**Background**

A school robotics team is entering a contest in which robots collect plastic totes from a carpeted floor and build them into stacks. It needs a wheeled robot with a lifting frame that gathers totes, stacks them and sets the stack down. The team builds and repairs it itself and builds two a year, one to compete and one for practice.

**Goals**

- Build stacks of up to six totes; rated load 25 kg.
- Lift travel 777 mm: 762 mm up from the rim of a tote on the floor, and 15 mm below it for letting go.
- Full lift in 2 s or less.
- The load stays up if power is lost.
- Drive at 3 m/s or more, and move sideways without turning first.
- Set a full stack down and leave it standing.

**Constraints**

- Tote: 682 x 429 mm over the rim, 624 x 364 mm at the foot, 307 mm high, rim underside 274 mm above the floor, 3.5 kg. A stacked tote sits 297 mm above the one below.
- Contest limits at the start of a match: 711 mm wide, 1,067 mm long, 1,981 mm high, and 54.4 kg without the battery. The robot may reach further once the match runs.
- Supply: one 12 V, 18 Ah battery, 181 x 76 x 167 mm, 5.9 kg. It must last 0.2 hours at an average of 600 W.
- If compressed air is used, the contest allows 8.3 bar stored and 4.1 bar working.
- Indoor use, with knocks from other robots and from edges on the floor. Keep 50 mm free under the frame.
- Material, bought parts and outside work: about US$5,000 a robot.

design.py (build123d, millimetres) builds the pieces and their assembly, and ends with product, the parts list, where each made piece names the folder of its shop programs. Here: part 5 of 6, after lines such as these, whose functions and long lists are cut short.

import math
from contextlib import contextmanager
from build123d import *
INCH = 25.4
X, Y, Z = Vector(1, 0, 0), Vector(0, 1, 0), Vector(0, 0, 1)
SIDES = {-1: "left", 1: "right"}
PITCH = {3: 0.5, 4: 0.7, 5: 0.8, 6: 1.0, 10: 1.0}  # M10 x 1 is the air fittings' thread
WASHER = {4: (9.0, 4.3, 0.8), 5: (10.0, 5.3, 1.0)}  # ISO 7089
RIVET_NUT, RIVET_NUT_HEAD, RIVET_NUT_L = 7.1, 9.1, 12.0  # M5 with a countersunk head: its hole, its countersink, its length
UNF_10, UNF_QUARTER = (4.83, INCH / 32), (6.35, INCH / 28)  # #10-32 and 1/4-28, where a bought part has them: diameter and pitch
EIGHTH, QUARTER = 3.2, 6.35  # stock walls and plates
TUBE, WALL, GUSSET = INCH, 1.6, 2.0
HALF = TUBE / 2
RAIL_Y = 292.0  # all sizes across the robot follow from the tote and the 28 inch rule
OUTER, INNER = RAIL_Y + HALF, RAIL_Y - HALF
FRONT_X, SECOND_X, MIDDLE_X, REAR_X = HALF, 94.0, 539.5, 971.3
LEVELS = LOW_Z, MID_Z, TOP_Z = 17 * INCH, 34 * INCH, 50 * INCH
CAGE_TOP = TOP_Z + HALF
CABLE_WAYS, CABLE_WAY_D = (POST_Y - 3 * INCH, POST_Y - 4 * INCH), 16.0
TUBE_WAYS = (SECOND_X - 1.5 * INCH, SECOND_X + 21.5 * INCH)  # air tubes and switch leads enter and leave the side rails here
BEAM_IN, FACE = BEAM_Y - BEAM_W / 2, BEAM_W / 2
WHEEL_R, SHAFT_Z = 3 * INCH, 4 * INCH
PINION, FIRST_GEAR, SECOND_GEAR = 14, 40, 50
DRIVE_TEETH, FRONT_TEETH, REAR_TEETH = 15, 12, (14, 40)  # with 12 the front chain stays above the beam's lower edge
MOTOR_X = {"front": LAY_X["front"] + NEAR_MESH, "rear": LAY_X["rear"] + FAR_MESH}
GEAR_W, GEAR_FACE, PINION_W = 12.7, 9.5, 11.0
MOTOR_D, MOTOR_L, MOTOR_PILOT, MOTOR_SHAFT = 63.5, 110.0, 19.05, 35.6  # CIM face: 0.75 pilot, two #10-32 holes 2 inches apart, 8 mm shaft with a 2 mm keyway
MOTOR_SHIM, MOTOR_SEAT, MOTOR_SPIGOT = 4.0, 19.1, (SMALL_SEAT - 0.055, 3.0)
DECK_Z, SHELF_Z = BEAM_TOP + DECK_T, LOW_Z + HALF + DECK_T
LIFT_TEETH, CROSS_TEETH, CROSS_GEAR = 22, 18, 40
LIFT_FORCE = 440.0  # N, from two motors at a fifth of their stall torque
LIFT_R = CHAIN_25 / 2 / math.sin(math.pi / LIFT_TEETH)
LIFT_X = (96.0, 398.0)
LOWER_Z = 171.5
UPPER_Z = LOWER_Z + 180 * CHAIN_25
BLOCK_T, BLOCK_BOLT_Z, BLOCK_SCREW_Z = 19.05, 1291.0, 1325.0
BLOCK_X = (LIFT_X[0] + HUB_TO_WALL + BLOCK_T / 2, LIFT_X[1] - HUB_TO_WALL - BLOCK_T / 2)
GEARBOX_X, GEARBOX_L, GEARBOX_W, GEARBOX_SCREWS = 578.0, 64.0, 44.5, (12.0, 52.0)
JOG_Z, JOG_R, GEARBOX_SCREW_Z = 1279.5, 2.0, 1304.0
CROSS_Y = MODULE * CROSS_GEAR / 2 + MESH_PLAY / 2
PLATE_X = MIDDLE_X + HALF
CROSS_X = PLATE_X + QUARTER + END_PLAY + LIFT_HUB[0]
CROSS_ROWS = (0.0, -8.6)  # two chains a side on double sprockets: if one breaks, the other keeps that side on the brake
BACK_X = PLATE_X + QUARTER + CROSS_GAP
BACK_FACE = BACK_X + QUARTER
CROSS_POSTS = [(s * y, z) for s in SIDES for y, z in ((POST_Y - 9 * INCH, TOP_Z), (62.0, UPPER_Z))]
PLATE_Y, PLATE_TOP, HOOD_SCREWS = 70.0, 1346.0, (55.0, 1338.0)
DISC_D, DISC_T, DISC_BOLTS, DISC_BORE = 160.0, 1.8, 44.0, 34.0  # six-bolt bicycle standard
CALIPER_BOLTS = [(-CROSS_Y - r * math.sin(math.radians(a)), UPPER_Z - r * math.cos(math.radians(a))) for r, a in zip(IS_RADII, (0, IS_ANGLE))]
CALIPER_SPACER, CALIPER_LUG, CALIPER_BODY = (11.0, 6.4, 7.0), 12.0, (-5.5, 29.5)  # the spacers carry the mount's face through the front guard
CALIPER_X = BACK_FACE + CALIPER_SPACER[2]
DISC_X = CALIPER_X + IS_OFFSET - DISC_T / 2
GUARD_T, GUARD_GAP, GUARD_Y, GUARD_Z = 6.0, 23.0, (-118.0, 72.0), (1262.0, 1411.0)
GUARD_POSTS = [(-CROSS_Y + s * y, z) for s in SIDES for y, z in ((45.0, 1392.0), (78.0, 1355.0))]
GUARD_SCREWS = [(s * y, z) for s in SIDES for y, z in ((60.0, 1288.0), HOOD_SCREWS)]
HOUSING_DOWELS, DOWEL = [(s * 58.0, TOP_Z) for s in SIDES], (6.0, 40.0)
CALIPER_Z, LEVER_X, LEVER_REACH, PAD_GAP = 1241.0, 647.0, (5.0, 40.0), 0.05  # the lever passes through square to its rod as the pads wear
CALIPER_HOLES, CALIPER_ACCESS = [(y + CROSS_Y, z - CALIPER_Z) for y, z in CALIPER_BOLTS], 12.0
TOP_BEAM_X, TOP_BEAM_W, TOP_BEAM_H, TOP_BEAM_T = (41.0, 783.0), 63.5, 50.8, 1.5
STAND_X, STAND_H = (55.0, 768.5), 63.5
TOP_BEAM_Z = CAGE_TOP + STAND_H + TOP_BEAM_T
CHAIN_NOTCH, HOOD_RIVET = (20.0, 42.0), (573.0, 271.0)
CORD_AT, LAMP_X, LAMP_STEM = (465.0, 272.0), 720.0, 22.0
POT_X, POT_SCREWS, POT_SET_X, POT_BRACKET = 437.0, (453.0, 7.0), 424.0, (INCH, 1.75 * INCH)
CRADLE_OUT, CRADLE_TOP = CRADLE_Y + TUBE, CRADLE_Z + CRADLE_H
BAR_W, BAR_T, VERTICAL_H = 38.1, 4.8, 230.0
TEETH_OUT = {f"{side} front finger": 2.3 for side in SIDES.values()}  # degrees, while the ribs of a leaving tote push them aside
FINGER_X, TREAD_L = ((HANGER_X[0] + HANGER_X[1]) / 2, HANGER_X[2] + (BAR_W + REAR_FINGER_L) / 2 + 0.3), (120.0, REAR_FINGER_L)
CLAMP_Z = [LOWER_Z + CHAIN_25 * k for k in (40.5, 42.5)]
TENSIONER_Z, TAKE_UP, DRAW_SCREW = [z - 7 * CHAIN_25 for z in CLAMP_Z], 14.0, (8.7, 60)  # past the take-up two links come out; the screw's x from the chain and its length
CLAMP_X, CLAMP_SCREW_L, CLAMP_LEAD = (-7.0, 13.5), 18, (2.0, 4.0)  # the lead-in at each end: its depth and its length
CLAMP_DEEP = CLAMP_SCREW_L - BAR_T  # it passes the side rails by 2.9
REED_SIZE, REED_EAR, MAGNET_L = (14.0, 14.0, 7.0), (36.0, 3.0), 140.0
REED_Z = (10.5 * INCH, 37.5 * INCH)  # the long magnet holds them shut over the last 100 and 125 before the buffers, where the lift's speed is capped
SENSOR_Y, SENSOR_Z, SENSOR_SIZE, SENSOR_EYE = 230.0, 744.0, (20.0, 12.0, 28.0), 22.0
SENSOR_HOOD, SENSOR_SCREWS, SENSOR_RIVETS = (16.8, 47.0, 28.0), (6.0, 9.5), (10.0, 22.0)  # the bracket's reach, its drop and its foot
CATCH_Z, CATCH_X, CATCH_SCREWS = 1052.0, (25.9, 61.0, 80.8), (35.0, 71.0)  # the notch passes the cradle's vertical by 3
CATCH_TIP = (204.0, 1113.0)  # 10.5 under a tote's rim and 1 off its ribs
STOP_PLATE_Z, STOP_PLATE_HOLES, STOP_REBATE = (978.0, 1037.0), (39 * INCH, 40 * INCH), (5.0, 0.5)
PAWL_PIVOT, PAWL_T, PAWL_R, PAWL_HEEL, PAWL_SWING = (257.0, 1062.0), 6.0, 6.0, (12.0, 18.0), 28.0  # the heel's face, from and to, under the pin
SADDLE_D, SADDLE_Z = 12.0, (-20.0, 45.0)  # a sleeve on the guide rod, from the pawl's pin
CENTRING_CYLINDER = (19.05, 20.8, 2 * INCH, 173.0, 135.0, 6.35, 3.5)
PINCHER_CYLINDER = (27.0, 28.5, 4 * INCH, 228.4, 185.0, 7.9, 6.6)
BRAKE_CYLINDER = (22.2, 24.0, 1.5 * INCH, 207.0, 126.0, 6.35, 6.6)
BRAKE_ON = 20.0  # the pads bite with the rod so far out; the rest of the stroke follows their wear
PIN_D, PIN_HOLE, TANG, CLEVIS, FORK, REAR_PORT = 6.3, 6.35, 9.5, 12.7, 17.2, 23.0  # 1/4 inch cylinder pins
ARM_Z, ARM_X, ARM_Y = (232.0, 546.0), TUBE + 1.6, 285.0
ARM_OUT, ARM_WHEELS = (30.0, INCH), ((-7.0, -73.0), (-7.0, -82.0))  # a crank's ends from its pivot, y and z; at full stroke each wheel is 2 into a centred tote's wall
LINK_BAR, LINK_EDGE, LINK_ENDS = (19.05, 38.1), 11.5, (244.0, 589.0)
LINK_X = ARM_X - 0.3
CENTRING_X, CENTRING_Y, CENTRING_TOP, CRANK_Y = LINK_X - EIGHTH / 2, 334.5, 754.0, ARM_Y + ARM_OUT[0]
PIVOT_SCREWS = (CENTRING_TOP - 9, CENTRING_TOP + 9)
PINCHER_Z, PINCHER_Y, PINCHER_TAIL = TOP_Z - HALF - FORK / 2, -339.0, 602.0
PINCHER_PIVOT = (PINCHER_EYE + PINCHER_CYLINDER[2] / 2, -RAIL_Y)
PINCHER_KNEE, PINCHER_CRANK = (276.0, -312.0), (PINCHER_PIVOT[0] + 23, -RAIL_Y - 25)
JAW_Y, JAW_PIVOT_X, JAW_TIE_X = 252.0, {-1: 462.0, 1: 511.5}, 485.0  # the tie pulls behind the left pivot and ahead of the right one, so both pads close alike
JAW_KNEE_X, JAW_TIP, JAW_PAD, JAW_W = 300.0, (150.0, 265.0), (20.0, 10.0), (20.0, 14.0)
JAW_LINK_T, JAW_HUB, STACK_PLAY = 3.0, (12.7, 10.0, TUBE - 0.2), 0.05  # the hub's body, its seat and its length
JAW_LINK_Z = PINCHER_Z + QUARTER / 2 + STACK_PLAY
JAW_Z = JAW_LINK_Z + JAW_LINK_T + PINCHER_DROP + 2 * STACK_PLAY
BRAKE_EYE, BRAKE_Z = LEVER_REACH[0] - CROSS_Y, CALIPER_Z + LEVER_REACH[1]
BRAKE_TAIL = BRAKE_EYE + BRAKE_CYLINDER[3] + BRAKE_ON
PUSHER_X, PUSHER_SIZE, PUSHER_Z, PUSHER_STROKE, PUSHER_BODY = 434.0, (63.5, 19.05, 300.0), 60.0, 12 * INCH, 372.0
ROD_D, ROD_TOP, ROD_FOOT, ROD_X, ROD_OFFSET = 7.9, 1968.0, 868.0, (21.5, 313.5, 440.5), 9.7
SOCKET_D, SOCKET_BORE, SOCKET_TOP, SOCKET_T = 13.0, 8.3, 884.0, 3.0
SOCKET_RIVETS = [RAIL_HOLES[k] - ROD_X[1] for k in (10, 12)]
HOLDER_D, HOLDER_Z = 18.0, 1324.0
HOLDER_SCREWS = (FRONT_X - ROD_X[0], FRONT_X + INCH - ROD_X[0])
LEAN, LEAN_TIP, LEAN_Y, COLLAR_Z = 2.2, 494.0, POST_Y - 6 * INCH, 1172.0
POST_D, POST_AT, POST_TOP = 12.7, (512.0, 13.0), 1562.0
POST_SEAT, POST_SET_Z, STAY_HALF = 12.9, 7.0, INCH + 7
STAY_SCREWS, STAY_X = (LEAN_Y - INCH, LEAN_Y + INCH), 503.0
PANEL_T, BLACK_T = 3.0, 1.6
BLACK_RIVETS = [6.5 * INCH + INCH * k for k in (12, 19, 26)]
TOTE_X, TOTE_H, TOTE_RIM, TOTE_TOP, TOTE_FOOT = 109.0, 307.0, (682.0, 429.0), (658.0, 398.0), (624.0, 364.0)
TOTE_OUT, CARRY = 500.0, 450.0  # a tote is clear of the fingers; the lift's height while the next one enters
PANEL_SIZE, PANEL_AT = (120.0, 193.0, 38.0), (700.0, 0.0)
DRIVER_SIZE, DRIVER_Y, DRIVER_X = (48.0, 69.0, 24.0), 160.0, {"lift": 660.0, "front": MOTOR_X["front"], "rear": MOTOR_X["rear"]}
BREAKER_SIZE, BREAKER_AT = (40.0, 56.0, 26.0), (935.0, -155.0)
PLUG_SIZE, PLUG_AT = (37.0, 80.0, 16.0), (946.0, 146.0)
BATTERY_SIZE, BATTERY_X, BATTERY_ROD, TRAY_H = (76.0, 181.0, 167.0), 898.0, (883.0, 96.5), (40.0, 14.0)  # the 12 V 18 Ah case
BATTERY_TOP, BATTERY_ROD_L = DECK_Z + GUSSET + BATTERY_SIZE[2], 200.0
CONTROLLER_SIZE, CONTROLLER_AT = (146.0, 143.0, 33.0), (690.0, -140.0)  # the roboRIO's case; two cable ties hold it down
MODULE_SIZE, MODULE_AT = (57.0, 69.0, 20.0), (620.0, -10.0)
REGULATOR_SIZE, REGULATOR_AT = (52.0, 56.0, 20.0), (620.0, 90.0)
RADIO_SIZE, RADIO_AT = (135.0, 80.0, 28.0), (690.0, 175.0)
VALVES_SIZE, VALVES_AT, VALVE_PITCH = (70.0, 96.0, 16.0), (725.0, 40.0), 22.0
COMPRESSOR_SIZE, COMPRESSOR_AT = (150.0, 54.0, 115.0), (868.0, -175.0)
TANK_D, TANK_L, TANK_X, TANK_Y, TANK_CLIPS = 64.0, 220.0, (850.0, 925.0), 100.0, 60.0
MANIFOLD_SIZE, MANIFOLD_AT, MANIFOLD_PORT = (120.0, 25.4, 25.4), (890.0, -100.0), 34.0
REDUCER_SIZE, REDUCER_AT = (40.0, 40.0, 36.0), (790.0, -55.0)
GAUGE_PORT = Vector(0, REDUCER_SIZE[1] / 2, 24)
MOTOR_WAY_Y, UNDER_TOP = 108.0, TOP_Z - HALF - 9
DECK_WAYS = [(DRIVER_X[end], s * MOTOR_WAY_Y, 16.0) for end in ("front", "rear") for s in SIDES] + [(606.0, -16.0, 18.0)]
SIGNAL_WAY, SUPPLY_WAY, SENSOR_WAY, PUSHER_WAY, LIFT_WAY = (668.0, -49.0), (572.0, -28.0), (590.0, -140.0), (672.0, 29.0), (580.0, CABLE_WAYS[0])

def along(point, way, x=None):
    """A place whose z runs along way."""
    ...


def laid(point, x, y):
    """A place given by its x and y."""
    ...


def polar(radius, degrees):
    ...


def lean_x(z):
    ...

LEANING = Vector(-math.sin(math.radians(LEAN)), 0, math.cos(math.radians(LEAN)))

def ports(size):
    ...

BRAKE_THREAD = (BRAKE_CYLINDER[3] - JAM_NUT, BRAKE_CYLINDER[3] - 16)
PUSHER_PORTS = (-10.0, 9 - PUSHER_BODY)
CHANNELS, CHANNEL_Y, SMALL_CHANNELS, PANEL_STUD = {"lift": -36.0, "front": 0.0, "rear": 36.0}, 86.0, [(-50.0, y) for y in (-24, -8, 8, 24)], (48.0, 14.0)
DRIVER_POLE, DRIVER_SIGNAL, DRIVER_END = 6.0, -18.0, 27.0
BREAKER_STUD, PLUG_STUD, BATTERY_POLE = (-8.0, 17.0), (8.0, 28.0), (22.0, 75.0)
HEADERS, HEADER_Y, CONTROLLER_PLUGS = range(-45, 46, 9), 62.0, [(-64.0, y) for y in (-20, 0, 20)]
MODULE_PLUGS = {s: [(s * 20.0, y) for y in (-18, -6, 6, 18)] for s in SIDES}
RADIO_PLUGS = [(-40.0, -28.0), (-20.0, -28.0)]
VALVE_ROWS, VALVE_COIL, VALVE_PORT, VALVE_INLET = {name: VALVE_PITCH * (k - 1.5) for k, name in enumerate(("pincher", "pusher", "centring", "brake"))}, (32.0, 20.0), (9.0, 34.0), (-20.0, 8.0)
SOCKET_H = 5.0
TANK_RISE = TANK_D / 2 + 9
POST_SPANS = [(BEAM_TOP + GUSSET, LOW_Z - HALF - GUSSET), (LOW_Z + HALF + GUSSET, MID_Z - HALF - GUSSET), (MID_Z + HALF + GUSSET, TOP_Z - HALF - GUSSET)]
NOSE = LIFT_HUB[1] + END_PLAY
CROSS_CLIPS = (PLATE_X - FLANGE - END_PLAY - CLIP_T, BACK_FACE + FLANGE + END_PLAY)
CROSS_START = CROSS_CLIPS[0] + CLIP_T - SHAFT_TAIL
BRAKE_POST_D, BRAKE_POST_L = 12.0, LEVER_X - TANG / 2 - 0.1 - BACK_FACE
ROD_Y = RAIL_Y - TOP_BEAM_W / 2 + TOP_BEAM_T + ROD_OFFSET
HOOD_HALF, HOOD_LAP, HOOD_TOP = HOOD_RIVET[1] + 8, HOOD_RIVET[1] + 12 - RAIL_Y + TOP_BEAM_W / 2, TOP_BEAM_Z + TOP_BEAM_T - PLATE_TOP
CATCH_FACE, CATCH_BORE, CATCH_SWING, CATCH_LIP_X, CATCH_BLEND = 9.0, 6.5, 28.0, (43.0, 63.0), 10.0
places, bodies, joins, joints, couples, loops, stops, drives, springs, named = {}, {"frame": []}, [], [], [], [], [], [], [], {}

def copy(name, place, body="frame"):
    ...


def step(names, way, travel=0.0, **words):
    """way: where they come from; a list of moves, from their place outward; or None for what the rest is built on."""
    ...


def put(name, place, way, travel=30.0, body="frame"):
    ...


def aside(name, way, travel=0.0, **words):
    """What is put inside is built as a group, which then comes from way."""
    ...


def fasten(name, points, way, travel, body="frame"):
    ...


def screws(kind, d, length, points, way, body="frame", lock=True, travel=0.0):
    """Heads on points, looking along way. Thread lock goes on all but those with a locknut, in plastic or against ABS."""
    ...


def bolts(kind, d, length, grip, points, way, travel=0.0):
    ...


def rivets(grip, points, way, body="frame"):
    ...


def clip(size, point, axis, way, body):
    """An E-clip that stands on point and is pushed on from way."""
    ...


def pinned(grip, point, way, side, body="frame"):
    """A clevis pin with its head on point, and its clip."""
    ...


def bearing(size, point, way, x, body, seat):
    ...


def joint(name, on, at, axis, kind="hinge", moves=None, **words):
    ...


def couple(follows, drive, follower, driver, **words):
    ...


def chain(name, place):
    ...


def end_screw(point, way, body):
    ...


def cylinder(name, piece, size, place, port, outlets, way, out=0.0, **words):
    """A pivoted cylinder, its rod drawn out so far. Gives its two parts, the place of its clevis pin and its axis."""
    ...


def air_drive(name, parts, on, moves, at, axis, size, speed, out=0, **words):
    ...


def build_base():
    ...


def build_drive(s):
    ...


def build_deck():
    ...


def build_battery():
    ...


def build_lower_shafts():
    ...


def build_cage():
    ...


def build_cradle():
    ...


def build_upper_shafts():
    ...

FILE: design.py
def build_cross_over():
    at = lambda x, s: Vector(x, s * CROSS_Y, UPPER_Z)
    on = lambda x, s: along(at(x, s), X, Y)
    plane = lambda x: along((x, 0, UPPER_Z), X, Y)
    shaft, gear, sprocket = {s: f"{side} cross shaft" for s, side in SIDES.items()}, {}, {}
    posts = lambda x, spots=CROSS_POSTS: [(x, y, z) for y, z in spots]
    with aside("cross-over", X, 40):
        front = put("Front housing plate", plane(PLATE_X + QUARTER / 2), None)
        step([copy("Housing spacer", along(p, X)) for p in posts(PLATE_X + QUARTER)], X, 10)
        screws("Button", 4, 20, posts(PLATE_X, CROSS_POSTS[1::2]), -X)
        joins.extend([dowel, front, "press"] for dowel in fasten("Housing dowel", posts((PLATE_X + BACK_FACE - DOWEL[1]) / 2, HOUSING_DOWELS), X, 10))
        for s in SIDES:
            joint(shaft[s], "frame", at(CROSS_X, s), X)
            bearing("Large", at(PLATE_X, s), -X, Y, shaft[s], front)
            put("Brake shaft" if s < 0 else "Cross shaft", on(CROSS_START, s), X, 20, shaft[s])
            clip(10, at(CROSS_CLIPS[0], s), X, Z, shaft[s])
            sprocket[s] = put("Cross sprocket", on(CROSS_X, s), X, 60, shaft[s])
            gear[s] = put("Cross gear", on(CROSS_X + NOSE + GEAR_W / 2, s), X, 45, shaft[s])
        rear = put("Brake bracket", plane(BACK_X + QUARTER / 2), X)
        for s in SIDES:
            bearing("Large", at(BACK_FACE, s), X, Y, shaft[s], rear)
        clip(10, at(CROSS_CLIPS[1], 1), X, Z, shaft[1])
        screws("Button", 4, 14, posts(BACK_FACE), X)
        put("Front disc guard", plane(BACK_FACE + GUARD_T / 2), X)
        fasten("Washer M4", posts(BACK_FACE + GUARD_T, GUARD_SCREWS), X, 10)
        screws("Button", 4, 12, posts(BACK_FACE + GUARD_T + WASHER[4][2], GUARD_SCREWS), X)
        fasten("Caliper spacer", posts(BACK_FACE, CALIPER_BOLTS), X, 10)
        put("Disc hub", on(CROSS_CLIPS[1], -1), X, 30, shaft[-1])
        put("Brake disc", on(DISC_X, -1), X, 20, shaft[-1])
        screws("Button", 5, 8, [at(DISC_X + DISC_T / 2, -1) + Vector(0, *polar(DISC_BOLTS / 2, 60 * k)) for k in range(6)], X, shaft[-1])
        end_screw(at(DISC_X + DISC_T / 2, -1), X, shaft[-1])
        place = Pos(CALIPER_X, -CROSS_Y, CALIPER_Z)
        step([copy("Brake caliper", place), copy("Caliper lever", place, "brake lever")], -Z, 60)
        screws("Button", 6, 25, posts(BACK_X, CALIPER_BOLTS), -X, travel=65)
        step([copy("Guard spacer", along(p, X)) for p in posts(BACK_FACE + GUARD_T, GUARD_POSTS)], X, 10)
        screws("Countersunk", 4, 16, posts(BACK_FACE, GUARD_POSTS), -X)
        put("Rear disc guard", plane(BACK_FACE + 1.5 * GUARD_T + GUARD_GAP), Z, 160)
        screws("Countersunk", 4, 16, posts(BACK_FACE + 2 * GUARD_T + GUARD_GAP, GUARD_POSTS), X)
        put("Brake post", along((BACK_FACE, BRAKE_TAIL, BRAKE_Z), X), X)
        screws("Button", 6, 16, [(BACK_X, BRAKE_TAIL, BRAKE_Z)], -X)
    screws("Button", 4, 40, posts(MIDDLE_X - HALF, CROSS_POSTS[::2]), -X)
    tail = (LEVER_X, BRAKE_TAIL, BRAKE_Z)
    parts, eye, axis = cylinder("brake", "Brake", BRAKE_CYLINDER, along(tail, -Y, X), X, (None, Y), X, BRAKE_ON, turn={"at": tail, "axis": tuple(X), "angle": -8})
    clip(5, (BACK_FACE + BRAKE_POST_L + TANG + 0.22, BRAKE_TAIL, BRAKE_Z), X, Z, "frame")
    pinned(13.5, eye + X * (CLEVIS / 2), X, Z, "brake rod")
    air_drive("brake", parts, "brake barrel", "brake rod", eye, axis, BRAKE_CYLINDER, 200, BRAKE_ON)
    joint("brake lever", "frame", (LEVER_X, -CROSS_Y, CALIPER_Z), X)
    loops.append({"between": ["brake rod", "brake lever"], "at": tuple(eye), "axis": tuple(X)})
    for s, side in SIDES.items():
        upper = f"{side} upper shaft"
        for row in CROSS_ROWS:
            couple(shaft[s], upper, sprocket[s], named[upper, 2], belt=chain("Cross chain", along(at(CROSS_X + row, s), X, Y * s)))
    couple(shaft[1], shaft[-1], gear[1], gear[-1], ratio=-1)


def build_lift_chains():
    for s, side in SIDES.items():
        upper, lower = f"{side} upper shaft", f"{side} lower shaft"
        for end, x in enumerate(LIFT_X):
            loop = chain("Lift chain", along((x, s * RAIL_Y, LOWER_Z), X, Y))
            for name, heights in (("Chain clamp", CLAMP_Z), ("Chain tensioner", TENSIONER_Z)):
                put(name, laid((x, s * (CRADLE_OUT + BAR_T), sum(heights) / 2), X, Y * s), [X * 60, Z * (490 - heights[0]), Y * (s * 100)], body="cradle")
                for screw in screws("Cap", 3, CLAMP_SCREW_L, [(x, s * CRADLE_OUT, z) for z in heights], -Y * s, "cradle", travel=120):
                    couple(upper, "lift", screw, named[upper, end], belt=loop, ratio=-s * math.degrees(1 / LIFT_R))
            screws("Cap", 4, DRAW_SCREW[1], [(x + DRAW_SCREW[0], s * (CRADLE_OUT + BAR_T + CLAMP_DEEP / 2), sum(CLAMP_Z) / 2 + HALF)], Z, "cradle")
            couple(lower, upper, named[lower, end], named[upper, end], belt=loop)
    # The right gearmotor shares the load through the cross-over; the ratings are those of both. The peak takes 60 A each, which the
    # 30 A thermal breakers bear for some seconds, longer than a whole stroke lasts
    drives.append({"joint": "lift", "by": named["gearmotor", -1], "rated": LIFT_FORCE, "peak": 1400, "speed": 550, "brake": True})


def build_front_mechanisms(s):
    side, out = SIDES[s], Y * s
    body = f"{side} frame finger"
    with aside(body, -out, 60):
        part = put(f"Frame finger {side}", Pos(0, s * RAIL_Y, CATCH_Z), None, body=body)
        put("Frame finger plate", laid((0, s * (RAIL_Y + CATCH_FACE + PANEL_T / 2), CATCH_Z), X, Z), out, 10, body)
        fasten("Tapping screw", [(x, s * (RAIL_Y + CATCH_FACE + PANEL_T), CATCH_Z + 7) for x in CATCH_SCREWS], out, 15, body)
    pinned(107.2, (0, s * RAIL_Y, CATCH_Z), -X, Z)
    stop = put(f"Stop plate {side}", laid((0, s * (OUTER + PANEL_T / 2), STOP_PLATE_Z[0]), X, Z), -X, 120)
    bolts("Button", 4, 35, TUBE + PANEL_T, [(FRONT_X, s * (OUTER + PANEL_T), z) for z in STOP_PLATE_HOLES], out)
    rivets(PANEL_T + WALL, [(SECOND_X, s * (OUTER + PANEL_T), z) for z in STOP_PLATE_HOLES], out)
    # A ratchet for the stack: a rim that is lifted 20 over the tips clicks past, and stays on the two fingers and the two rear pawls when the cradle goes down.
    # The second tote is parked from lift 565 and the third from 270; the stack that rises under it takes it off again. A stack on the floor stands clear of the tips
    joint(body, "frame", (CATCH_X[1], s * RAIL_Y, CATCH_Z), -X * s, range=[0, CATCH_SWING], holds_by="load")
    stops.extend({"joint": body, "at": end, "between": [part, stop]} for end in (0, CATCH_SWING))


def build_centring(s):
    side, out, name, bar = SIDES[s], Y * s, f"{SIDES[s]} centring", f"{SIDES[s]} connecting bar"
    arms = [f"{side} {word} arm" for word in ("lower", "upper")]
    for body, piece, z, wheel in zip(arms, ("Centring arm", "Upper centring arm"), ARM_Z, ARM_WHEELS):
        pivot, tip = Vector(0, s * ARM_Y, z), Vector(ARM_X, s * (ARM_Y + wheel[0]), z + wheel[1])
        put("Nylon washer", along(pivot + X * TUBE, X), out)
        with aside(body, [Z * 20, out * 70]):
            put(piece, laid(pivot + X * (ARM_X + QUARTER / 2), out, Z), None, body=body)
            put("Soft wheel", along(tip + X * (QUARTER + 0.3), X), X, 10, f"{body} wheel")
            pinned(17.5, tip, -X, Z, body)
        pinned(34.1, pivot, -X, Z)
        joint(body, "frame", pivot + X * ARM_X, X)
        joint(f"{body} wheel", body, tip + X * QUARTER, X)
    put("Pivot bracket", along((CENTRING_X, s * OUTER, CENTRING_TOP), out, X), out)
    bolts("Cap", 4, 35, TUBE + 2.5, [(FRONT_X, s * (OUTER + 2.5), z) for z in PIVOT_SCREWS], out)
    parts, eye, axis = cylinder(name, "Centring", CENTRING_CYLINDER, along((CENTRING_X, s * CENTRING_Y, CENTRING_TOP), -Z, X), X, (-out, -out), out)
    pinned(17.5, (CENTRING_X - FORK / 2, s * CENTRING_Y, CENTRING_TOP), -X, out)
    put(f"Connecting bar {side}", along((LINK_X, s * (CENTRING_Y + LINK_EDGE), sum(LINK_ENDS) / 2), -out, -X), out, 30, bar)
    eyes = [Vector(LINK_X - EIGHTH, s * CRANK_Y, z + ARM_OUT[1]) for z in ARM_Z]
    for spot in eyes:
        pinned(10.3, spot, -X, out, bar)
    joint(bar, arms[1], eyes[1], X)
    pinned(13.5, eye - X * (CLEVIS / 2), -X, out, f"{name} rod")
    # The arms cross the cradle's way, so the controller may swing them in only while the cradle stands above them
    air_drive(name, parts, f"{name} barrel", f"{name} rod", eye, axis, CENTRING_CYLINDER, 150, after={"lift": CARRY})
    loops.append({"between": [bar, arms[0]], "at": tuple(eyes[0]), "axis": tuple(X)})
    loops.append({"between": [f"{name} rod", bar], "at": tuple(eye), "axis": tuple(X)})


def build_tongs():
    """Two jaws inside the top rails close on a stack from both sides, and steady it while the robot drives."""
    pivots, jaws = {s: Vector(JAW_PIVOT_X[s], s * JAW_Y, TOP_Z) for s in SIDES}, {s: f"{side} jaw" for s, side in SIDES.items()}
    ties = {s: Vector(JAW_TIE_X, s * JAW_Y, JAW_Z) for s in SIDES}
    with aside("tongs", -X, 540):
        put("Jaw tie", Pos(ties[-1] + Z * (1.5 * QUARTER + STACK_PLAY)), None, body="jaw tie")
        for s, body in jaws.items():
            jaw = put(f"Pincher jaw {SIDES[s]}", Pos(level(pivots[s], JAW_Z + QUARTER / 2)), -Z, 10, body)
            joins.append([put("Jaw hub", Pos(pivots[s] - Z * (JAW_HUB[2] / 2)), Z, 15, body), jaw, "press"])
            fasten("Jaw pad", [(JAW_TIP[0], s * JAW_TIP[1], JAW_Z + QUARTER)], Z, 10, body)
            pinned(13.5, ties[s], -Z, Y * s, body)
    for s, body in jaws.items():
        pinned(30.2, pivots[s] - Z * (HALF + GUSSET), -Z, -Y * s)
        joint(body, "frame", pivots[s], Z)
    joint("jaw tie", jaws[-1], ties[-1], Z)
    loops.append({"between": ["jaw tie", jaws[1]], "at": tuple(ties[1]), "axis": tuple(Z)})


def build_pincher():
    pivot, body = Vector(*PINCHER_PIVOT, PINCHER_Z), "pincher link"
    put("Pivot spacer", Pos(level(pivot, JAW_LINK_Z)), -Z)
    put("Pincher link", Pos(pivot), -Z, body=body)
    pinned(37.3, pivot - Z * (QUARTER / 2 + STACK_PLAY), -Z, -X)
    crank, jaw = Vector(*PINCHER_CRANK, JAW_LINK_Z + JAW_LINK_T), Vector(PINCHER_CRANK[0], -JAW_Y, JAW_Z + QUARTER)
    put("Jaw link", Pos(crank - Z * (JAW_LINK_T / 2)), -Y, 90, "jaw link")
    pinned(10.3, crank, Z, -Y, body)
    put("Pivot spacer", Pos(level(jaw, crank.Z + STACK_PLAY)), Y, 30, "left jaw")
    pinned(15.1, jaw, Z, Y, "left jaw")
    place = along((PINCHER_TAIL, PINCHER_Y, PINCHER_Z), -X, Z)
    parts, eye, axis = cylinder("pincher", "Pincher", PINCHER_CYLINDER, place, Y, (X, X), -Y, PINCHER_CYLINDER[2])
    pinned(17.5, (PINCHER_TAIL, PINCHER_Y, PINCHER_Z - FORK / 2), -Z, -Y)
    pinned(13.5, eye - Z * (CLEVIS / 2), -Z, -Y, "pincher rod")
    joint(body, "frame", pivot, Z)
    joint("jaw link", body, crank, Z)
    air_drive("pincher", parts, "pincher barrel", "pincher rod", eye, axis, PINCHER_CYLINDER, 250, PINCHER_CYLINDER[2])
    loops.append({"between": ["pincher rod", body], "at": tuple(eye), "axis": tuple(Z)})
    loops.append({"between": ["jaw link", "left jaw"], "at": tuple(jaw), "axis": tuple(Z)})


def build_top(s):
    side, out = SIDES[s], Y * s
    for x in STAND_X:
        stand = put("Beam stand", laid((x, s * RAIL_Y - HALF, CAGE_TOP + STAND_H / 2), Y, -X), Z)
        joins.append([put("Clinch nut", along((x, s * RAIL_Y, CAGE_TOP + STAND_H - EIGHTH), -Z), [-Z * 4, out * 20]), stand, "press"])
        step([copy("Button screw M5x35", along((x, s * RAIL_Y, CAGE_TOP + EIGHTH), Z))], [Z * 37, out * 30])
        fasten("Locknut M5", [(x, s * RAIL_Y, TOP_Z - HALF)], -Z, 9)
    leg = RAIL_Y - TOP_BEAM_W / 2
    with aside(f"{side} top beam", Z, 480):
        put(f"Top beam {side}", Pos(TOP_BEAM_X[0], s * RAIL_Y, TOP_BEAM_Z), None)
        for x in ROD_X[1:]:
            put("Rod holder", laid((x, s * (leg + TOP_BEAM_T), HOLDER_Z), X, out), -Z, 50)
            screws("Button", 4, 12, [(x + k, s * leg, HOLDER_Z) for k in HOLDER_SCREWS], -out)
            named["rod", s, x] = put("Long guide rod", Pos(x, s * ROD_Y, ROD_FOOT), Z, 480)
            screws("Set", 4, 4, [(x, s * (ROD_Y + ROD_D / 2 + 4), HOLDER_Z)], out)
        if s < 0:
            fasten("Signal lamp", [(LAMP_X, -RAIL_Y, TOP_BEAM_Z)], Z, 20)
            fasten("Lamp nut", [(LAMP_X, -RAIL_Y, TOP_BEAM_Z - TOP_BEAM_T)], -Z, 55)
    screws("Button", 5, 8, [(x, s * RAIL_Y, TOP_BEAM_Z) for x in STAND_X], Z)
    for way in (out, -out):
        screws("Button", 5, 10, [Vector(x, s * RAIL_Y, BLOCK_SCREW_Z) + way * (TOP_BEAM_W / 2) for x in BLOCK_X], way)
    put("Rod holder", laid((ROD_X[0], s * INNER, TOP_Z), X, -out), -out)
    screws("Button", 4, 40, [(ROD_X[0] + k, s * (OUTER + GUSSET), TOP_Z) for k in HOLDER_SCREWS], out)
    put("Short guide rod", Pos(ROD_X[0], s * (INNER - ROD_OFFSET), TOP_Z - HALF), Z, 40)
    screws("Set", 4, 4, [(ROD_X[0], s * (INNER - ROD_OFFSET - ROD_D / 2 - 4), TOP_Z)], -out)

def build_rear_pawl(s):
    """It slides up the first long rod, whose foot then gets its socket."""
    side, out, pin = SIDES[s], Y * s, Vector(ROD_X[1], s * PAWL_PIVOT[0], PAWL_PIVOT[1])
    body, place = f"{side} rear pawl", along(pin, Z, X * s)
    with aside(body, [-Z * (CATCH_TIP[1] - MID_Z + TUBE), out * 130]):
        saddle = put("Pawl saddle", place, None)
        pawl = put("Rear pawl", place, -out, 20, body)
        joins.append([put("Pawl pin", along(pin - X * (SADDLE_D / 2), X), X, 15), saddle, "press"])
    joins.append([saddle, named["rod", s, ROD_X[1]], "glue"])
    joint(body, "frame", pin, -X * s, range=[0, PAWL_SWING], holds_by="load")
    stops.extend({"joint": body, "at": end, "between": [pawl, saddle]} for end in (0, PAWL_SWING))
    for x in ROD_X[1:]:
        put(f"Rod socket {side}", Pos(x, s * ROD_Y, MID_Z), -Z, 40)
        rivets(SOCKET_T + WALL, [(x + k, s * (INNER - SOCKET_T), MID_Z) for k in SOCKET_RIVETS], -out)


def build_hood():
    put("Cross guard", laid((PLATE_X, HOOD_HALF, PLATE_TOP), -Y, X), Z, 80)
    screws("Button", 4, 8, [(PLATE_X - TOP_BEAM_T, s * HOOD_SCREWS[0], HOOD_SCREWS[1]) for s in SIDES], -X)
    rivets(2 * TOP_BEAM_T, [(HOOD_RIVET[0], s * HOOD_RIVET[1], PLATE_TOP + HOOD_TOP) for s in SIDES], Z)


def build_leaning_rod(s):
    y = s * LEAN_Y
    with aside(f"{SIDES[s]} leaning rod", [LEANING * 12, -X * 40]):
        put("Stay holder", Pos(MIDDLE_X - HALF, y, TOP_Z), None)
        put("Rod post", Pos(POST_AT[0], y + s * POST_AT[1], TOP_Z - HALF), Z, 30)
        screws("Set", 4, 12, [(POST_AT[0], y + s * (POST_AT[1] + POST_D / 2 + 12), TOP_Z + POST_SET_Z)], Y * s)
        rod = put("Long guide rod", along((lean_x(ROD_FOOT), y, ROD_FOOT), LEANING), LEANING, 410)
        screws("Set", 4, 12, [(lean_x(TOP_Z) - ROD_D / 2 - 12, y, TOP_Z)], -X)
        joins.append([put("Cord collar", along((lean_x(COLLAR_Z), y, COLLAR_Z), LEANING, Y.cross(LEANING)), -LEANING, 310), rod, "clamp"])
    screws("Button", 4, 35, [(PLATE_X, s * k, TOP_Z) for k in STAY_SCREWS], X)


def build_black_panel(s):
    put("Black panel", laid((MIDDLE_X, s * (INNER + BLACK_T / 2), POST_SPANS[1][0]), X, Z), Y * s, 40)
    fasten("Black rivet", [(x, s * (INNER + BLACK_T), z) for x in (MIDDLE_X, REAR_X) for z in BLACK_RIVETS], Y * s, 12)


def build():
    build_base()
    for s in SIDES:
        build_drive(s)
    build_lower_shafts()
    build_deck()
    build_cage()
    for s in SIDES:
        build_black_panel(s)
        build_leaning_rod(s)
    build_cradle()
    build_upper_shafts()
    build_cross_over()
    build_tongs()
    for s in SIDES:
        build_front_mechanisms(s)
    build_lift_chains()
    build_pincher()
    for s in SIDES:
        build_centring(s)
        build_top(s)
        build_rear_pawl(s)
    build_hood()
    build_battery()
    put("Tote", Pos(TOTE_X, 0, 0), [Z * 70, -X * TOTE_OUT], body="tote")
    # The tote lies on the fingers; when the lift goes below 0 it stays on the floor and no longer follows the cradle
    joint("tote", "cradle", (TOTE_X, 0, CRADLE_TOP), -X, "slide", range=[0, TOTE_OUT], lifts_off=True, comes_out=True, after=TEETH_OUT)


# ---------------------------------------------------------------- Pieces

GREY, BLACK, WHITE, ORANGE = "#4b4f57 anodised", "black plastic", "#d8d8d8 plastic", "#7a3d00 plastic"
BAR, SHEET, SHAFT, ACETAL = "aluminium 6061-T6", "aluminium 5052-H32", "aluminium 7075-T6", "acetal (POM)"
MADE = {
    (BAR, GREY): ["Main beam left", "Main beam right", "Middle base tube", "Rear base tube", "Front upright", "Lower guide upright", "Middle guide upright", "Upper guide upright", "Lower post", "Middle post",
                  "Upper post", "Side rail", "Top rail left", "Top rail right", "Cross tube", "Top cross tube", "Top angle", "Shaft bracket", "Bearing block", "Front housing plate", "Beam stand", "Pot bracket", "V guide", "Cradle side", "Cradle back",
                  "Cradle corner", "Front vertical", "Rear vertical", "Chain clamp", "Chain tensioner", "Finger hanger", "Centring arm", "Upper centring arm", "Connecting bar left", "Connecting bar right",
                  "Pincher link", "Pincher jaw left", "Pincher jaw right", "Jaw tie", "Cylinder mount", "Pusher angle", "Rod holder", "Stay holder", "Panel bracket"],
    (BAR, "#18181a anodised"): ["Brake bracket", "Housing spacer", "Guard spacer", "Wheel hub", "Rod post"],
    (BAR, "aluminium"): ["Corner block", "Beam support", "Beam spacer", "Motor shim", "Post plug", "Coupler", "Disc hub", "Guide spacer", "Pusher rod", "Air manifold",
                         "Crush sleeve M4", "Crush sleeve M5", "Crush sleeve M6", "Cradle sleeve", "Jaw hub", "Spring seat", "Nose seat", "Caliper spacer", "Guide standoff", "Lower stop post", "Upper stop post"],
    (SHEET, GREY): ["Corner gusset", "Front gusset", "Head gusset", "Tee gusset", "Ell gusset", "Frame gusset", "Top frame gusset", "Foot gusset", "Base gusset", "Under gusset", "Bearing gusset",
                    "Gearbox gusset", "Top beam left", "Top beam right", "Cross guard", "Pot guard", "Guide foot", "Stop plate left", "Stop plate right", "Number plate", "Entry guide left", "Entry guide right",
                    "Nose gusset left", "Nose gusset right", "Pincher mount", "Jaw link", "Sensor bracket"],
    (SHEET, "aluminium"): ["Finger plate", "Frame finger plate", "Battery tray", "Bracket shim", "Plug washer"],
    ("spring steel", "steel"): ["Brake spring"],
    (SHAFT, "aluminium"): ["Axle", "Sprocket shaft", "Intermediate shaft", "Lower lift shaft", "Upper lift shaft", "Cross shaft", "Brake shaft", "Brake post"],
    (ACETAL, BLACK): ["Shaft spacer", "Small spacer", "Gearbox spacer", "V block", "Slide pad", "Pivot spacer", "Pusher bush"],
    (ACETAL, WHITE): ["Chain bumper", "Front disc guard", "Rear disc guard"],
    ("PA12", WHITE): ["Cradle finger left", "Cradle finger right", "Frame finger left", "Frame finger right", "Wedge"],
    ("PA12", "#3a3a3a plastic"): ["Rear finger", "Rim guide", "Rod socket left", "Rod socket right"],
    ("PA12", "#80500a plastic"): ["Rear pawl", "Pawl saddle"],
    ("ABS", "#050505 plastic"): ["Black panel"],
    ("ABS", ORANGE): ["Side panel", "Plate holder"],
    ("PC", "#70747a plastic"): ["Battery bar"],
    ("plywood", "#70747a paint"): ["Electronics board", "Upper board"],
}


def bought(name, material, finish, grams=None, **words):
    return {"bought": name, "material": material, "finish": finish, **({"grams": grams} if grams else {}), **words}


def thread(d, start, end, male=False, pitch=None):
    return {"male": male, "d": d, "pitch": pitch or PITCH[d], "from": tuple(Vector(start)), "to": tuple(Vector(end))}


def port_threads(way, d, stations):
    return [thread(5, way * (d / 2 - 0.45) + Z * z, way * (d / 2 - 5.25) + Z * z) for z in stations]


def catalogue():
    steel, dark = ("steel", "zinc steel"), ("steel", "blackened steel")
    items = {}
    for name in places:
        word, size = name.split()[0], name.removesuffix(" with thread lock").split()[-1]
        standard = {"Button": "ISO7380", "Cap": "ISO4762", "Countersunk": "ISO10642", "Set": "ISO4026", "Locknut": "ISO10511"}.get(word)
        if standard:
            items[name] = {"bought": f"{standard} {size}"}
        elif name.startswith("Rivet nut"):
            items[name] = bought(f"blind rivet nut M5, countersunk head, grip {size}", *steel, set=True, threads=[thread(5, (0, 0, -5), (0, 0, -RIVET_NUT_L))])
        elif word == "Rivet":
            items[name] = bought(f"blind rivet 4 mm, grip {size[2:]}", "aluminium", "#5c6068 anodised", set=True)
        elif word == "Clevis":
            items[name] = bought(f"grooved clevis pin 1/4 inch, grip {name.split()[2]}", *steel)
    for name, standard in (("Tapping screw", "TAPPING 4.2x13"), ("Retaining clip 10 mm", "DIN6799 10"), ("Retaining clip 5 mm", "DIN6799 5"), ("Nose nut", "ISO4035 M16x1.5"), ("Pot nut", "ISO4035 M10x0.75"),
                           ("Battery rod", "ROD M5x200"), ("Wing nut", "DIN315 M5"), ("Nylon washer", "NYLON M6"), ("Finger dowel", "ISO2338 6x50"), ("Clinch nut", "CLINCH M5"),
                           ("Housing dowel", "ISO2338 6x40"), ("Insert M4", "INSERT M4x8"), ("Washer M4", "ISO7089 M4"), ("Washer M5", "ISO7089 M5")):
        items[name] = {"bought": standard}
    for size, name, grams in (("Large", "flanged shielded ball bearing FR8ZZ, 1/2 inch hexagon bore", (14, 7)), ("Small", "flanged shielded ball bearing FR6ZZ, 3/8 inch bore", (8, 4))):
        for ring, g in zip(("outer", "inner"), grams):
            items[f"{size} bearing {ring}"] = bought(name, *dark, g)
    for hand in ("Left", "Right"):
        name = f"6 inch mecanum wheel, {hand.lower()} hand, 16 rollers"
        items[f"{hand} mecanum wheel"], items[f"{hand} mecanum roller"] = bought(name, "steel", "#8d8d90 paint", 430), bought(name, "rubber", "#2e2c30 rubber", 11)
    for word, size, port, grams in (("Centring", CENTRING_CYLINDER, X, (105, 45)), ("Pincher", PINCHER_CYLINDER, Y, (210, 95)), ("Brake", BRAKE_CYLINDER, X, (115, 40))):
        name = f"double-acting air cylinder, {size[0]:g} mm bore, {size[2]:.0f} mm stroke, 4.1 bar" + ", rod extended 42 mm" * (size == BRAKE_CYLINDER)
        items[f"{word} cylinder"] = bought(name, "stainless steel", "#74777c paint", grams[0], threads=port_threads(port, size[1], ports(size)))
        items[f"{word} piston rod"] = bought(name, "stainless steel", "stainless steel", grams[1])
    for word, length in zip(("Front", "Rear"), TREAD_L):
        items[f"{word} tread"] = bought(f"self-adhesive rubber strip 6 x 3 x {length:g}, 70 Shore A", "rubber", "black rubber")
    clevis_thread = lambda male: [thread(UNF_QUARTER[0], Z * BRAKE_THREAD[0], Z * BRAKE_THREAD[1], male, UNF_QUARTER[1])]
    items["Brake piston rod"]["threads"] = clevis_thread(True)
    pusher, tip = "double-acting air cylinder, 19.05 mm bore, 305 mm stroke, 4.1 bar", PLATE_X - PUSHER_X - EIGHTH
    motor, gearmotor = "CIM brushed DC motor 12 V 337 W, 5310 rpm, 2.42 N m stall", "geared DC motor RS-550, 12 V 245 W, 63:1"
    caliper, pot, port = "mechanical bicycle disc brake caliper with IS rear adapter for 160 mm, 25 N m", "ten-turn potentiometer 10k", [thread(10, (0, 0, 0), (0, 0, -7), True)]
    gear, sprocket = "spur gear 20 DP, {} teeth, {} inch hexagon bore", "sprocket size {}, {} teeth, {} inch hexagon bore"
    items.update({
        "Black rivet": bought("blind rivet 4 mm, grip 3.2, black", "aluminium", "#050505 paint", set=True),
        "End washer": bought("wide washer 6.4 x 25 x 1.5", *steel),
        "Finger pin": bought("headed pin ISO 2341 A 6 x 60", *steel),
        "Pawl pin": bought("coiled spring pin ISO 8750 4 x 12", "spring steel", "blackened steel"),
        "Drive motor": bought(motor, "steel", "black paint", 830, threads=[thread(UNF_10[0], (0, s * INCH, 0), (0, s * INCH, -10), pitch=UNF_10[1]) for s in SIDES]),
        "Drive motor rotor": bought(motor, *steel, 440),
        "Motor pinion": bought("spur pinion 20 DP, 14 teeth, 8 mm keyed bore", *dark),
        "Pinion key": bought("parallel key 2 x 2 x 11", "steel", "steel"),
        "Push-on ring": bought("push-on retaining clip for an 8 mm shaft", "spring steel", "blackened steel"),
        "Motor screw": bought("socket cap screw #10-32 x 5/8 inch with a thread-lock patch", *dark, threads=[thread(UNF_10[0], (0, 0, 0), (0, 0, -15.9), True, UNF_10[1])]),
        "Brake clevis": bought("rod clevis 1/4-28 with jam nut", *steel, threads=clevis_thread(False)),
        "Cable tie": bought("cable tie 4.8 x 450", "PA6", BLACK, 3),
        "Cradle sensor": bought("diffuse photoelectric sensor 5 V", "plastic", "#9a9ca0 plastic", 12, threads=[thread(3, (s * SENSOR_SCREWS[0], SENSOR_SCREWS[1], 0), (s * SENSOR_SCREWS[0], SENSOR_SCREWS[1], -7)) for s in SIDES]),
        "Second pinion": bought(gear.format(PINION, "3/8"), *dark),
        "First gear": bought(gear.format(FIRST_GEAR, "3/8"), SHAFT, GREY),
        "Rear gear": bought(gear.format(SECOND_GEAR, "3/8"), SHAFT, GREY),
        "Output gear": bought(gear.format(SECOND_GEAR, "1/2"), SHAFT, GREY),
        "Cross gear": bought(gear.format(CROSS_GEAR, "1/2"), SHAFT, GREY),
        "Drive sprocket": bought(sprocket.format(35, DRIVE_TEETH, "1/2"), SHAFT, "#18181a anodised"),
        "Front sprocket": bought(sprocket.format(35, FRONT_TEETH, "1/2"), SHAFT, "#18181a anodised"),
        "Small sprocket": bought(sprocket.format(25, REAR_TEETH[0], "3/8"), *dark),
        "Rear wheel sprocket": bought(sprocket.format(25, REAR_TEETH[1], "1/2"), SHAFT, "#18181a anodised"),
        "Lift sprocket": bought(sprocket.format(25, LIFT_TEETH, "1/2"), SHAFT, "#18181a anodised"),
        "Cross sprocket": bought(f"double sprocket size 25, two rows of {CROSS_TEETH} teeth {-CROSS_ROWS[1]:g} mm apart, 1/2 inch hexagon bore, made to order", SHAFT, "#18181a anodised"),
        "Outside chain": bought("roller chain size 35, 106 links", *dark, 330),
        "Front chain": bought("roller chain size 35, 60 links", *dark, 189),
        "Rear chain": bought("roller chain size 25, 62 links", *dark, 55),
        "Lift chain": bought("roller chain size 25, 382 links", *dark, 330),
        "Cross chain": bought("roller chain size 25, 102 links, closed with a riveted link", *dark, 90),
        "Lift gearmotor": bought(gearmotor, "aluminium", "#56565a paint", 520, threads=[thread(5, (GEARBOX_SCREW_Z - UPPER_Z, s * GEARBOX_W / 2, -z), (GEARBOX_SCREW_Z - UPPER_Z, s * (GEARBOX_W / 2 - 8), -z)) for s in SIDES for z in GEARBOX_SCREWS]),
        "Gearmotor shaft": bought(gearmotor, *steel, 60),
        "Brake disc": bought("bicycle brake disc 160 mm, six bolts", "stainless steel", "stainless steel"),
        "Brake caliper": bought(caliper, "aluminium", "#0a0a0a paint", 140, threads=[thread(6, (0, *p), (CALIPER_LUG, *p)) for p in CALIPER_HOLES]),
        "Caliper lever": bought(caliper, "aluminium", "#0a0a0a paint", 30),
        "Pusher cylinder": bought(pusher, "stainless steel", "stainless steel", 200, threads=[thread(16, (0, 0, 0), (0, 0, 14), True, 1.5), *port_threads(X, 20.8, PUSHER_PORTS)]),
        "Pusher piston rod": bought(pusher, "stainless steel", "stainless steel", 135, threads=[thread(6, (0, 0, tip), (0, 0, tip - 13))]),
        "Elbow": bought("push-in elbow M5 for 4 mm tube, with flow control", "brass", "#2a2a2a plastic", 6, threads=[thread(5, (0, 0, 0), (0, 0, -4), True)]),
        "Breather": bought("sintered breather vent M5", "brass", "brass", 2, threads=[thread(5, (0, 0, 0), (0, 0, -4), True)]),
        "Pivot bracket": bought("pivot bracket for 3/4 inch air cylinder", *steel),
        "Soft wheel": bought("1-3/8 inch soft wheel, 1/4 inch bore", "rubber", "black rubber", 9),
        "Lift buffer": bought("rubber buffer 15 x 8, M4 stud", "rubber", "black rubber", 4, threads=[thread(4, (0, 0, 0), (0, 0, -8), True)]),
        "Jaw pad": bought("rubber buffer 20 x 10, M6 stud", "rubber", "black rubber", 8, threads=[thread(6, (0, 0, 0), (0, 0, -6), True)]),
        "Long guide rod": bought("glass fibre rod 5/16 inch x 1100", "glass fibre", "#80500a plastic", 100),
        "Short guide rod": bought("glass fibre rod 5/16 x 28 inch", "glass fibre", "#80500a plastic", 65),
        "Cable grommet": bought("rubber cable grommet for a 16 mm hole in 1.6 mm sheet", "rubber", "black rubber", 1),
        "Cord collar": bought("cord clip for 5/16 inch rod", "plastic", BLACK, 4),
        "Tote": bought("hinged-lid tote 27 x 17 x 12 inch", "HDPE", "#3c3c3c plastic", 3500, prop=True),
        "Battery": bought("sealed lead-acid battery 12 V 18 Ah", "ABS", "#303236 plastic", 5900),
        "Battery plug": bought("two-pole battery connector SB50 on its bracket", "PC", "red plastic", 110),
        "Main breaker": bought("120 A main breaker with stop button", "plastic", BLACK, 130),
        "Power panel": bought("12 V power distribution board: bus bar, terminal block and a breaker or fuse (40 A, 30 A, 20 A, 10 A) in each branch", "plastic", "#26282c plastic", 750),
        "Motor controller": bought("PWM motor controller 12 V 60 A", "aluminium", "#26282c paint", 110),
        "Robot controller": bought("real-time robot controller roboRIO 12 V", "plastic", "#9a9ca0 plastic", 330),
        "Pneumatic module": bought("pneumatics control module 12 V, 8 valve outputs and compressor output", "plastic", BLACK, 60),
        "Voltage module": bought("voltage regulator module 12 V to 5 V and 12 V", "plastic", BLACK, 50),
        "Wireless bridge": bought("wireless bridge 5 V", "plastic", "#e0e0e0 plastic", 240),
        "Signal lamp": bought("robot signal lamp 12 V 1 W, 22 mm stem", "plastic", "#101010 plastic", 60, threads=[thread(LAMP_STEM, (0, 0, 0), (0, 0, -11), True, 1.5)]),
        "Lamp nut": bought("lamp ring nut M22 x 1.5", "plastic", BLACK, 3, threads=[thread(LAMP_STEM, (0, 0, 0), (0, 0, 6), pitch=1.5)]),
        "Height potentiometer": bought(pot, "plastic", "#1e3c78 plastic", 18, threads=[thread(10, (0, 0, 0), (0, 0, 9), True, 0.75)]),
        "Potentiometer shaft": bought(pot, *steel, 6),
        "Switch magnet": bought(f"cased bar magnet {MAGNET_L:g} mm for a reed switch, 15 mm reach", "plastic", BLACK, 42),
        "Lift end switch": bought("magnetic reed limit switch", "plastic", BLACK, 5),
        "Solenoid valves": bought("four 5/2 solenoid valves 12 V 1 W on a manifold, three double and one spring-return with its rest port plugged, M7 ports", "aluminium", "#b8bcc2 paint", 480),
        "Compressor": bought("air compressor 12 V 110 W with relief valve, 8.3 bar", "aluminium", "#8a8d92 paint", 1090),
        "Air tank": bought("air tank 570 ml, 8.6 bar", "PP", "#e8e8e8 plastic", 290),
        "Tank clip": bought("clip for 64 mm air tank", "PA6", BLACK, 14),
        "Pressure regulator": bought("pressure regulator with gauge port, set to 4.1 bar", "aluminium", "#303236 paint", 130, threads=[thread(10, GAUGE_PORT, GAUGE_PORT - Y * 8)]),
        "Pressure switch": bought("pressure switch, opens at 8.3 bar", "brass", "brass", 60, threads=port),
        "Pressure gauge": bought("pressure gauge 40 mm, 0 to 11 bar", "steel", "black paint", 55, threads=port),
        "Vent valve": bought("shut-off ball valve M10 x 1", "brass", "brass", 70, threads=port),
        "Straight fitting": bought("push-in fitting M10 x 1 for 6 mm tube", "brass", "brass", 12, threads=port),
    })
    return items


def piece_list():
    made = {name: {"folder": name.lower().replace(" ", "_"), "material": material, "finish": finish} for (material, finish), names in MADE.items() for name in names}
    return {**made, **catalogue()}


def copies(name, piece):
    return [piece.moved(place) for place in places[name]]


# ---------------------------------------------------------------- Cables and air tubes, all
# Signal and coil leads are one jacket with all their cores; the ties that hold the runs to the tubes' spare holes are left out

RED, DARK, WHITE_CORE, YELLOW, BLUE = "red rubber", "black rubber", "white rubber", "yellow rubber", "#2a62c8 plastic"
POLES = {1: RED, -1: DARK}
cables = []


def cable(d, finish, *points, end="frame"):
    """A cable through corner points, each rounded to three diameters; it ends on the body end."""
    points = [Vector(p) for p in points]
    ways = [(b - a).normalized() for a, b in zip(points, points[1:])]
    through = [(points[0], ways[0])]
    for corner, a, b in zip(points[1:], ways, ways[1:]):
        reach = 3.1 * d * math.tan(math.radians(a.get_angle(b)) / 2)
        through += [(corner - a * reach, a), (corner + b * reach, b)]
    through = [spot for spot, after in zip(through, through[1:] + [(points[-1],)]) if (spot[0] - after[0]).length > 1]
    cables.append({"d": d, "finish": finish, "through": [["frame", tuple(p), tuple(way)] for p, way in through] + [[end, tuple(points[-1]), tuple(ways[-1])]]})


def level(point, z):
    return Vector(Vector(point).X, Vector(point).Y, z)


def arch(start, z, *stations):
    """Up or down from start to the height z, along there, and plumb to the last station."""
    return [start, level(start, z), *[level(p, z) for p in stations], stations[-1]]


def terminal(size, at, z, spot):
    return Vector(at[0] + spot[0], at[1] + spot[1], z + size[2] + SOCKET_H)


def panel_terminal(*spot):
    return terminal(PANEL_SIZE, PANEL_AT, DECK_Z, spot)


def driver_terminal(end, s, x, way):
    return terminal(DRIVER_SIZE, (DRIVER_X[end], s * DRIVER_Y), DECK_Z, (x, s * way * DRIVER_END))


def controller_terminal(*spot):
    return terminal(CONTROLLER_SIZE, CONTROLLER_AT, SHELF_Z, spot)


def module_terminal(s, k):
    return terminal(MODULE_SIZE, MODULE_AT, SHELF_Z, MODULE_PLUGS[s][k])


def regulator_terminal(s, k):
    return terminal(REGULATOR_SIZE, REGULATOR_AT, SHELF_Z, MODULE_PLUGS[s][k])


def valve_point(name, s, spot):
    return Vector(VALVES_AT[0] + s * spot[0], VALVES_AT[1] + VALVE_ROWS[name], SHELF_Z + VALVES_SIZE[2] + spot[1])


def power_cables():
    pole = lambda s: Vector(BATTERY_X + BATTERY_POLE[0], s * BATTERY_POLE[1], BATTERY_TOP + SOCKET_H)
    plug = lambda sign, s: terminal(PLUG_SIZE, PLUG_AT, DECK_Z, (-sign * PLUG_STUD[0], s * PLUG_STUD[1]))
    breaker = lambda s: terminal(BREAKER_SIZE, BREAKER_AT, DECK_Z, (BREAKER_STUD[0], s * BREAKER_STUD[1]))
    stud = lambda s: panel_terminal(PANEL_STUD[0], s * PANEL_STUD[1])
    cable(7.5, RED, *arch(pole(1), 345, plug(1, -1)))
    cable(7.5, DARK, *arch(pole(-1), 365, plug(-1, -1)))
    cable(7.5, RED, *arch(plug(1, 1), 385, breaker(-1)))
    cable(7.5, RED, *arch(breaker(1), 250, (820, -105), stud(-1)))
    cable(7.5, DARK, *arch(plug(-1, 1), 250, (930, 140), (820, 105), stud(1)))
    for s in SIDES:
        for sign, finish in POLES.items():
            for end, x in CHANNELS.items():
                cable(3.8, finish, *arch(panel_terminal(x + sign * DRIVER_POLE, s * CHANNEL_Y), 218, driver_terminal(end, s, sign * DRIVER_POLE, 1)))
            for end, x in MOTOR_X.items():
                brush = Vector(x + sign * 4, s * (BEAM_IN - MOTOR_SHIM - MOTOR_L - 3), SHAFT_Z)
                cable(3.8, finish, *arch(driver_terminal(end, s, sign * DRIVER_POLE, -1), 190, Vector(brush.X, s * MOTOR_WAY_Y, SHAFT_Z)), brush)
            lane, tab = Vector(0, -s * sign * 2, 0), Vector(GEARBOX_X + 128, s * (RAIL_Y + sign * 13.5), UPPER_Z)
            riser = lambda x, z: Vector(x, s * LIFT_WAY[1], z) + lane
            turn, high = tab.X + 22 + sign * 3, TOP_Z - sign * 2
            cable(3, finish, *arch(driver_terminal("lift", s, sign * DRIVER_POLE, -1), 194 + sign * 3, (600, s * 135 + lane.Y), riser(LIFT_WAY[0], 560)), riser(MIDDLE_X, 640),
                  riser(MIDDLE_X, UNDER_TOP), (565, s * 205 + lane.Y, UNDER_TOP), (600, s * 240 + lane.Y, high), (turn, s * 240 + lane.Y, high),
                  (turn, s * 262, CAGE_TOP + 7), (turn, tab.Y, CAGE_TOP + 9), (turn, tab.Y, UPPER_Z), tab)
    for k, load in enumerate((controller_terminal(*CONTROLLER_PLUGS[2]), module_terminal(-1, 0), regulator_terminal(-1, 0))):
        for sign, finish in POLES.items():
            lane = Vector(sign * 1.6, sign * 1.6, 0)
            way = Vector(SUPPLY_WAY[0] + (0, 8, -8)[k], SUPPLY_WAY[1] + (-9, -2, 2)[k], 400) + lane
            cable(2.2, finish, *arch(panel_terminal(*SMALL_CHANNELS[k]) + lane, 220 + 8 * k, way)[:-1], *arch(way, 505 + 7 * k, load + lane)[1:])


def signal_cables():
    lead = lambda k, s: controller_terminal(HEADERS[k], s * HEADER_Y)
    for k, (s, end) in enumerate((s, end) for end in DRIVER_X for s in SIDES):
        way = Vector(SIGNAL_WAY[0] + 4.2 * (k - 2.5), SIGNAL_WAY[1], 400 + 4 * k)
        cable(2.5, WHITE_CORE, *arch(lead(k, 1), 500, way)[:-1], *arch(level(way, 450), way.Z, driver_terminal(end, s, DRIVER_SIGNAL, 1))[1:])
    way = Vector(SUPPLY_WAY[0] + 2, SUPPLY_WAY[1] + 9, 400)
    cable(3, YELLOW, *arch(panel_terminal(*SMALL_CHANNELS[3]), 250, way)[:-1], *arch(way, 494, module_terminal(-1, 2))[1:])
    cable(3, YELLOW, *arch(module_terminal(-1, 1), 530, (585, -70), controller_terminal(*CONTROLLER_PLUGS[1])))
    radio = [terminal(RADIO_SIZE, RADIO_AT, SHELF_Z, spot) for spot in RADIO_PLUGS]
    cable(3, DARK, *arch(regulator_terminal(1, 3), 500, radio[0]))
    cable(5, "grey rubber", *arch(radio[1], 548, (655, -60), controller_terminal(*CONTROLLER_PLUGS[0])))
    for k, name in enumerate(VALVE_ROWS):
        for s in SIDES if name != "brake" else (-1,):
            plug, coil = module_terminal(1, k) + X * (-2 * s), valve_point(name, s, VALVE_COIL)
            cable(2.4, DARK, *arch(plug, 503 + 3 * s, *([coil + Vector(-70, -11, 0), coil - Vector(14, 11, 0)] if s > 0 else []), coil))
    motor = Vector(COMPRESSOR_AT[0] + 12 - COMPRESSOR_SIZE[0] / 2, COMPRESSOR_AT[1], SHELF_Z + 66)
    switch = Vector(MANIFOLD_AT[0] - MANIFOLD_PORT, MANIFOLD_AT[1], SHELF_Z + MANIFOLD_SIZE[2] + 40)
    for sign, finish in POLES.items():
        cable(2.6, finish, *arch(module_terminal(-1, 3) + Vector(2.5, 2.5 * sign, 0), 536, motor + Vector(2, 4 * sign, 0)))
        cable(1.8, finish, *arch(module_terminal(-1, 3) + Vector(-2.5, 2.5 * sign, 0), 541, switch + Y * (4 * sign)))
    way = lambda k, z: Vector(SENSOR_WAY[0] + 2 * k, SENSOR_WAY[1] + 3.5 * k, z)
    lug = Vector(POT_X + 14, -RAIL_Y, LOWER_Z + 14)
    cable(3, "grey rubber", *arch(lead(1, -1), 508, way(-1, 172)), (518, -185, 172), (505, -215, 143), (505, -RAIL_Y, 143), (472, -RAIL_Y, 143), (472, -RAIL_Y, 195), level(lug, 195), lug)
    (front, rear), face = TUBE_WAYS, REED_SIZE[2] / 2 - INNER
    for k, z, rail, over in zip((0, 2), REED_Z, (LOW_Z, MID_Z + 5), (502, 660)):
        way = [(FRONT_X + REED_SIZE[1] / 2, face, z), (38, -270, z), (38, -266, rail), (front, -266, rail), (front, -INNER - 6, rail), (rear, -INNER - 6, rail), (rear, -250, rail),
               (rear, -250, over), level(lead(k, -1), over), lead(k, -1)]
        for sign, finish in POLES.items():
            cable(1.2, finish, *[Vector(p) + Vector(0.5, 0.5, 0.5) * sign for p in way])
    for s, k in zip(SIDES, (4, 5)):
        foot = Vector(MIDDLE_X - HALF - 7, s * SENSOR_Y, SENSOR_Z - SENSOR_SIZE[2])
        cable(2.5, "grey rubber", *arch(foot, 690 + 2 * s, (610, s * SENSOR_Y), lead(k, -1)))
    riser = lambda k, z: Vector(MIDDLE_X + k * 4.4, -LIFT_WAY[1], z)
    stem = Vector(LAMP_X, -RAIL_Y, TOP_BEAM_Z - 11)
    cable(2.5, DARK, *arch(lead(3, -1), 680, (600, -170), riser(1, UNDER_TOP - 4)), (575, -200, UNDER_TOP), (610, -230, TOP_Z), (746, -230, TOP_Z), (746, -262, CAGE_TOP + 7), (746, -RAIL_Y, CAGE_TOP + 9),
          (746, -RAIL_Y, UPPER_Z + 12), level(stem, UPPER_Z + 12), stem)


def air_tubes():
    tank = lambda k, s: Vector(TANK_X[k], TANK_Y + s * (TANK_L / 2 + 10), SHELF_Z + TANK_RISE)
    head = Vector(COMPRESSOR_AT[0] + COMPRESSOR_SIZE[0] / 2 - 24, COMPRESSOR_AT[1] + 26, SHELF_Z + COMPRESSOR_SIZE[2] - 7)
    fitting = lambda s: Vector(MANIFOLD_AT[0] + s * (MANIFOLD_SIZE[0] / 2 + 12), MANIFOLD_AT[1], SHELF_Z + MANIFOLD_SIZE[2] / 2)
    reducer = lambda s: Vector(REDUCER_AT[0] + s * 30, REDUCER_AT[1], SHELF_Z + 14)
    inlet = Vector(VALVES_AT[0] + VALVE_INLET[0], VALVES_AT[1] - VALVES_SIZE[1] / 2 - 10, SHELF_Z + VALVE_INLET[1])
    cable(6, BLUE, head, head + Y * 30, tank(1, -1) - Y * 30, tank(1, -1))
    cable(6, BLUE, tank(1, 1), tank(1, 1) + Y * 22, tank(0, 1) + Y * 22, tank(0, 1))
    cable(6, BLUE, tank(0, -1), tank(0, -1) - Y * 25, fitting(1) + Vector(19, 50, 0), fitting(1) + X * 19, fitting(1))
    cable(6, BLUE, fitting(-1), fitting(-1) - X * 20, (798, -100, 510), (845, -72, 510), reducer(1) + X * 22, reducer(1))
    cable(6, BLUE, reducer(-1), Vector(inlet.X, REDUCER_AT[1], inlet.Z), inlet)

    def feed(valve, name, k, *way, shift=0.0):
        body, mouth, _ = named[name, k]
        start = valve_point(valve, 2 * k - 1, VALVE_PORT) + Y * shift
        cable(4, BLUE, start, level(start, Vector(way[0]).Z), *way, mouth, end=body)

    for k, sign in enumerate(SIDES):
        mouth, lane, z = named["pusher", k][1], X * (sign * 2.4), 520 + 6 * k
        down, deck = Vector(*PUSHER_WAY, 0) + Y * (sign * -2.4), Vector(*DECK_WAYS[-1][:2], 0) + lane
        feed("pusher", "pusher", k, level(down, z), level(down, 330), level(deck, 280), level(deck, mouth.Z))
        lane, z = Y * (sign * 2.4), 700 + 6 * k
        mouth, riser = named["pincher", k][1], Vector(MIDDLE_X, -CABLE_WAYS[1], 0) - lane
        corner, under = (mouth.X + 13, PLATE_X + 10)[k], UNDER_TOP - 10
        feed("pincher", "pincher", k, level(riser, z), level(riser, under), (corner, riser.Y - 10, under), (corner, mouth.Y, mouth.Z))
        if ("brake", k) in named:
            mouth, riser = named["brake", k][1], Vector(MIDDLE_X, CABLE_WAYS[1], 0)
            feed("brake", "brake", k, level(riser, z), level(riser, UNDER_TOP), (mouth.X + 6, riser.Y, UNDER_TOP), mouth + Y * 30)
        for s, side in SIDES.items():  # both tubes leave one twin-outlet fitting
            mouth, z, (front, rear) = named[f"{side} centring", k][1], MID_Z - sign * 2.2, TUBE_WAYS
            feed("centring", f"{side} centring", k, (rear + 33, s * (INNER - 32), z), (rear - 12, s * RAIL_Y, z), (front + 12, s * RAIL_Y, z), (front - 10, s * 271, z),
                 (19 + 3 * k, s * (273 - 4 * k), z), (19 + 3 * k, s * (273 - 4 * k), mouth.Z + 25), (mouth.X, s * 274, mouth.Z), shift=s * 2.5)
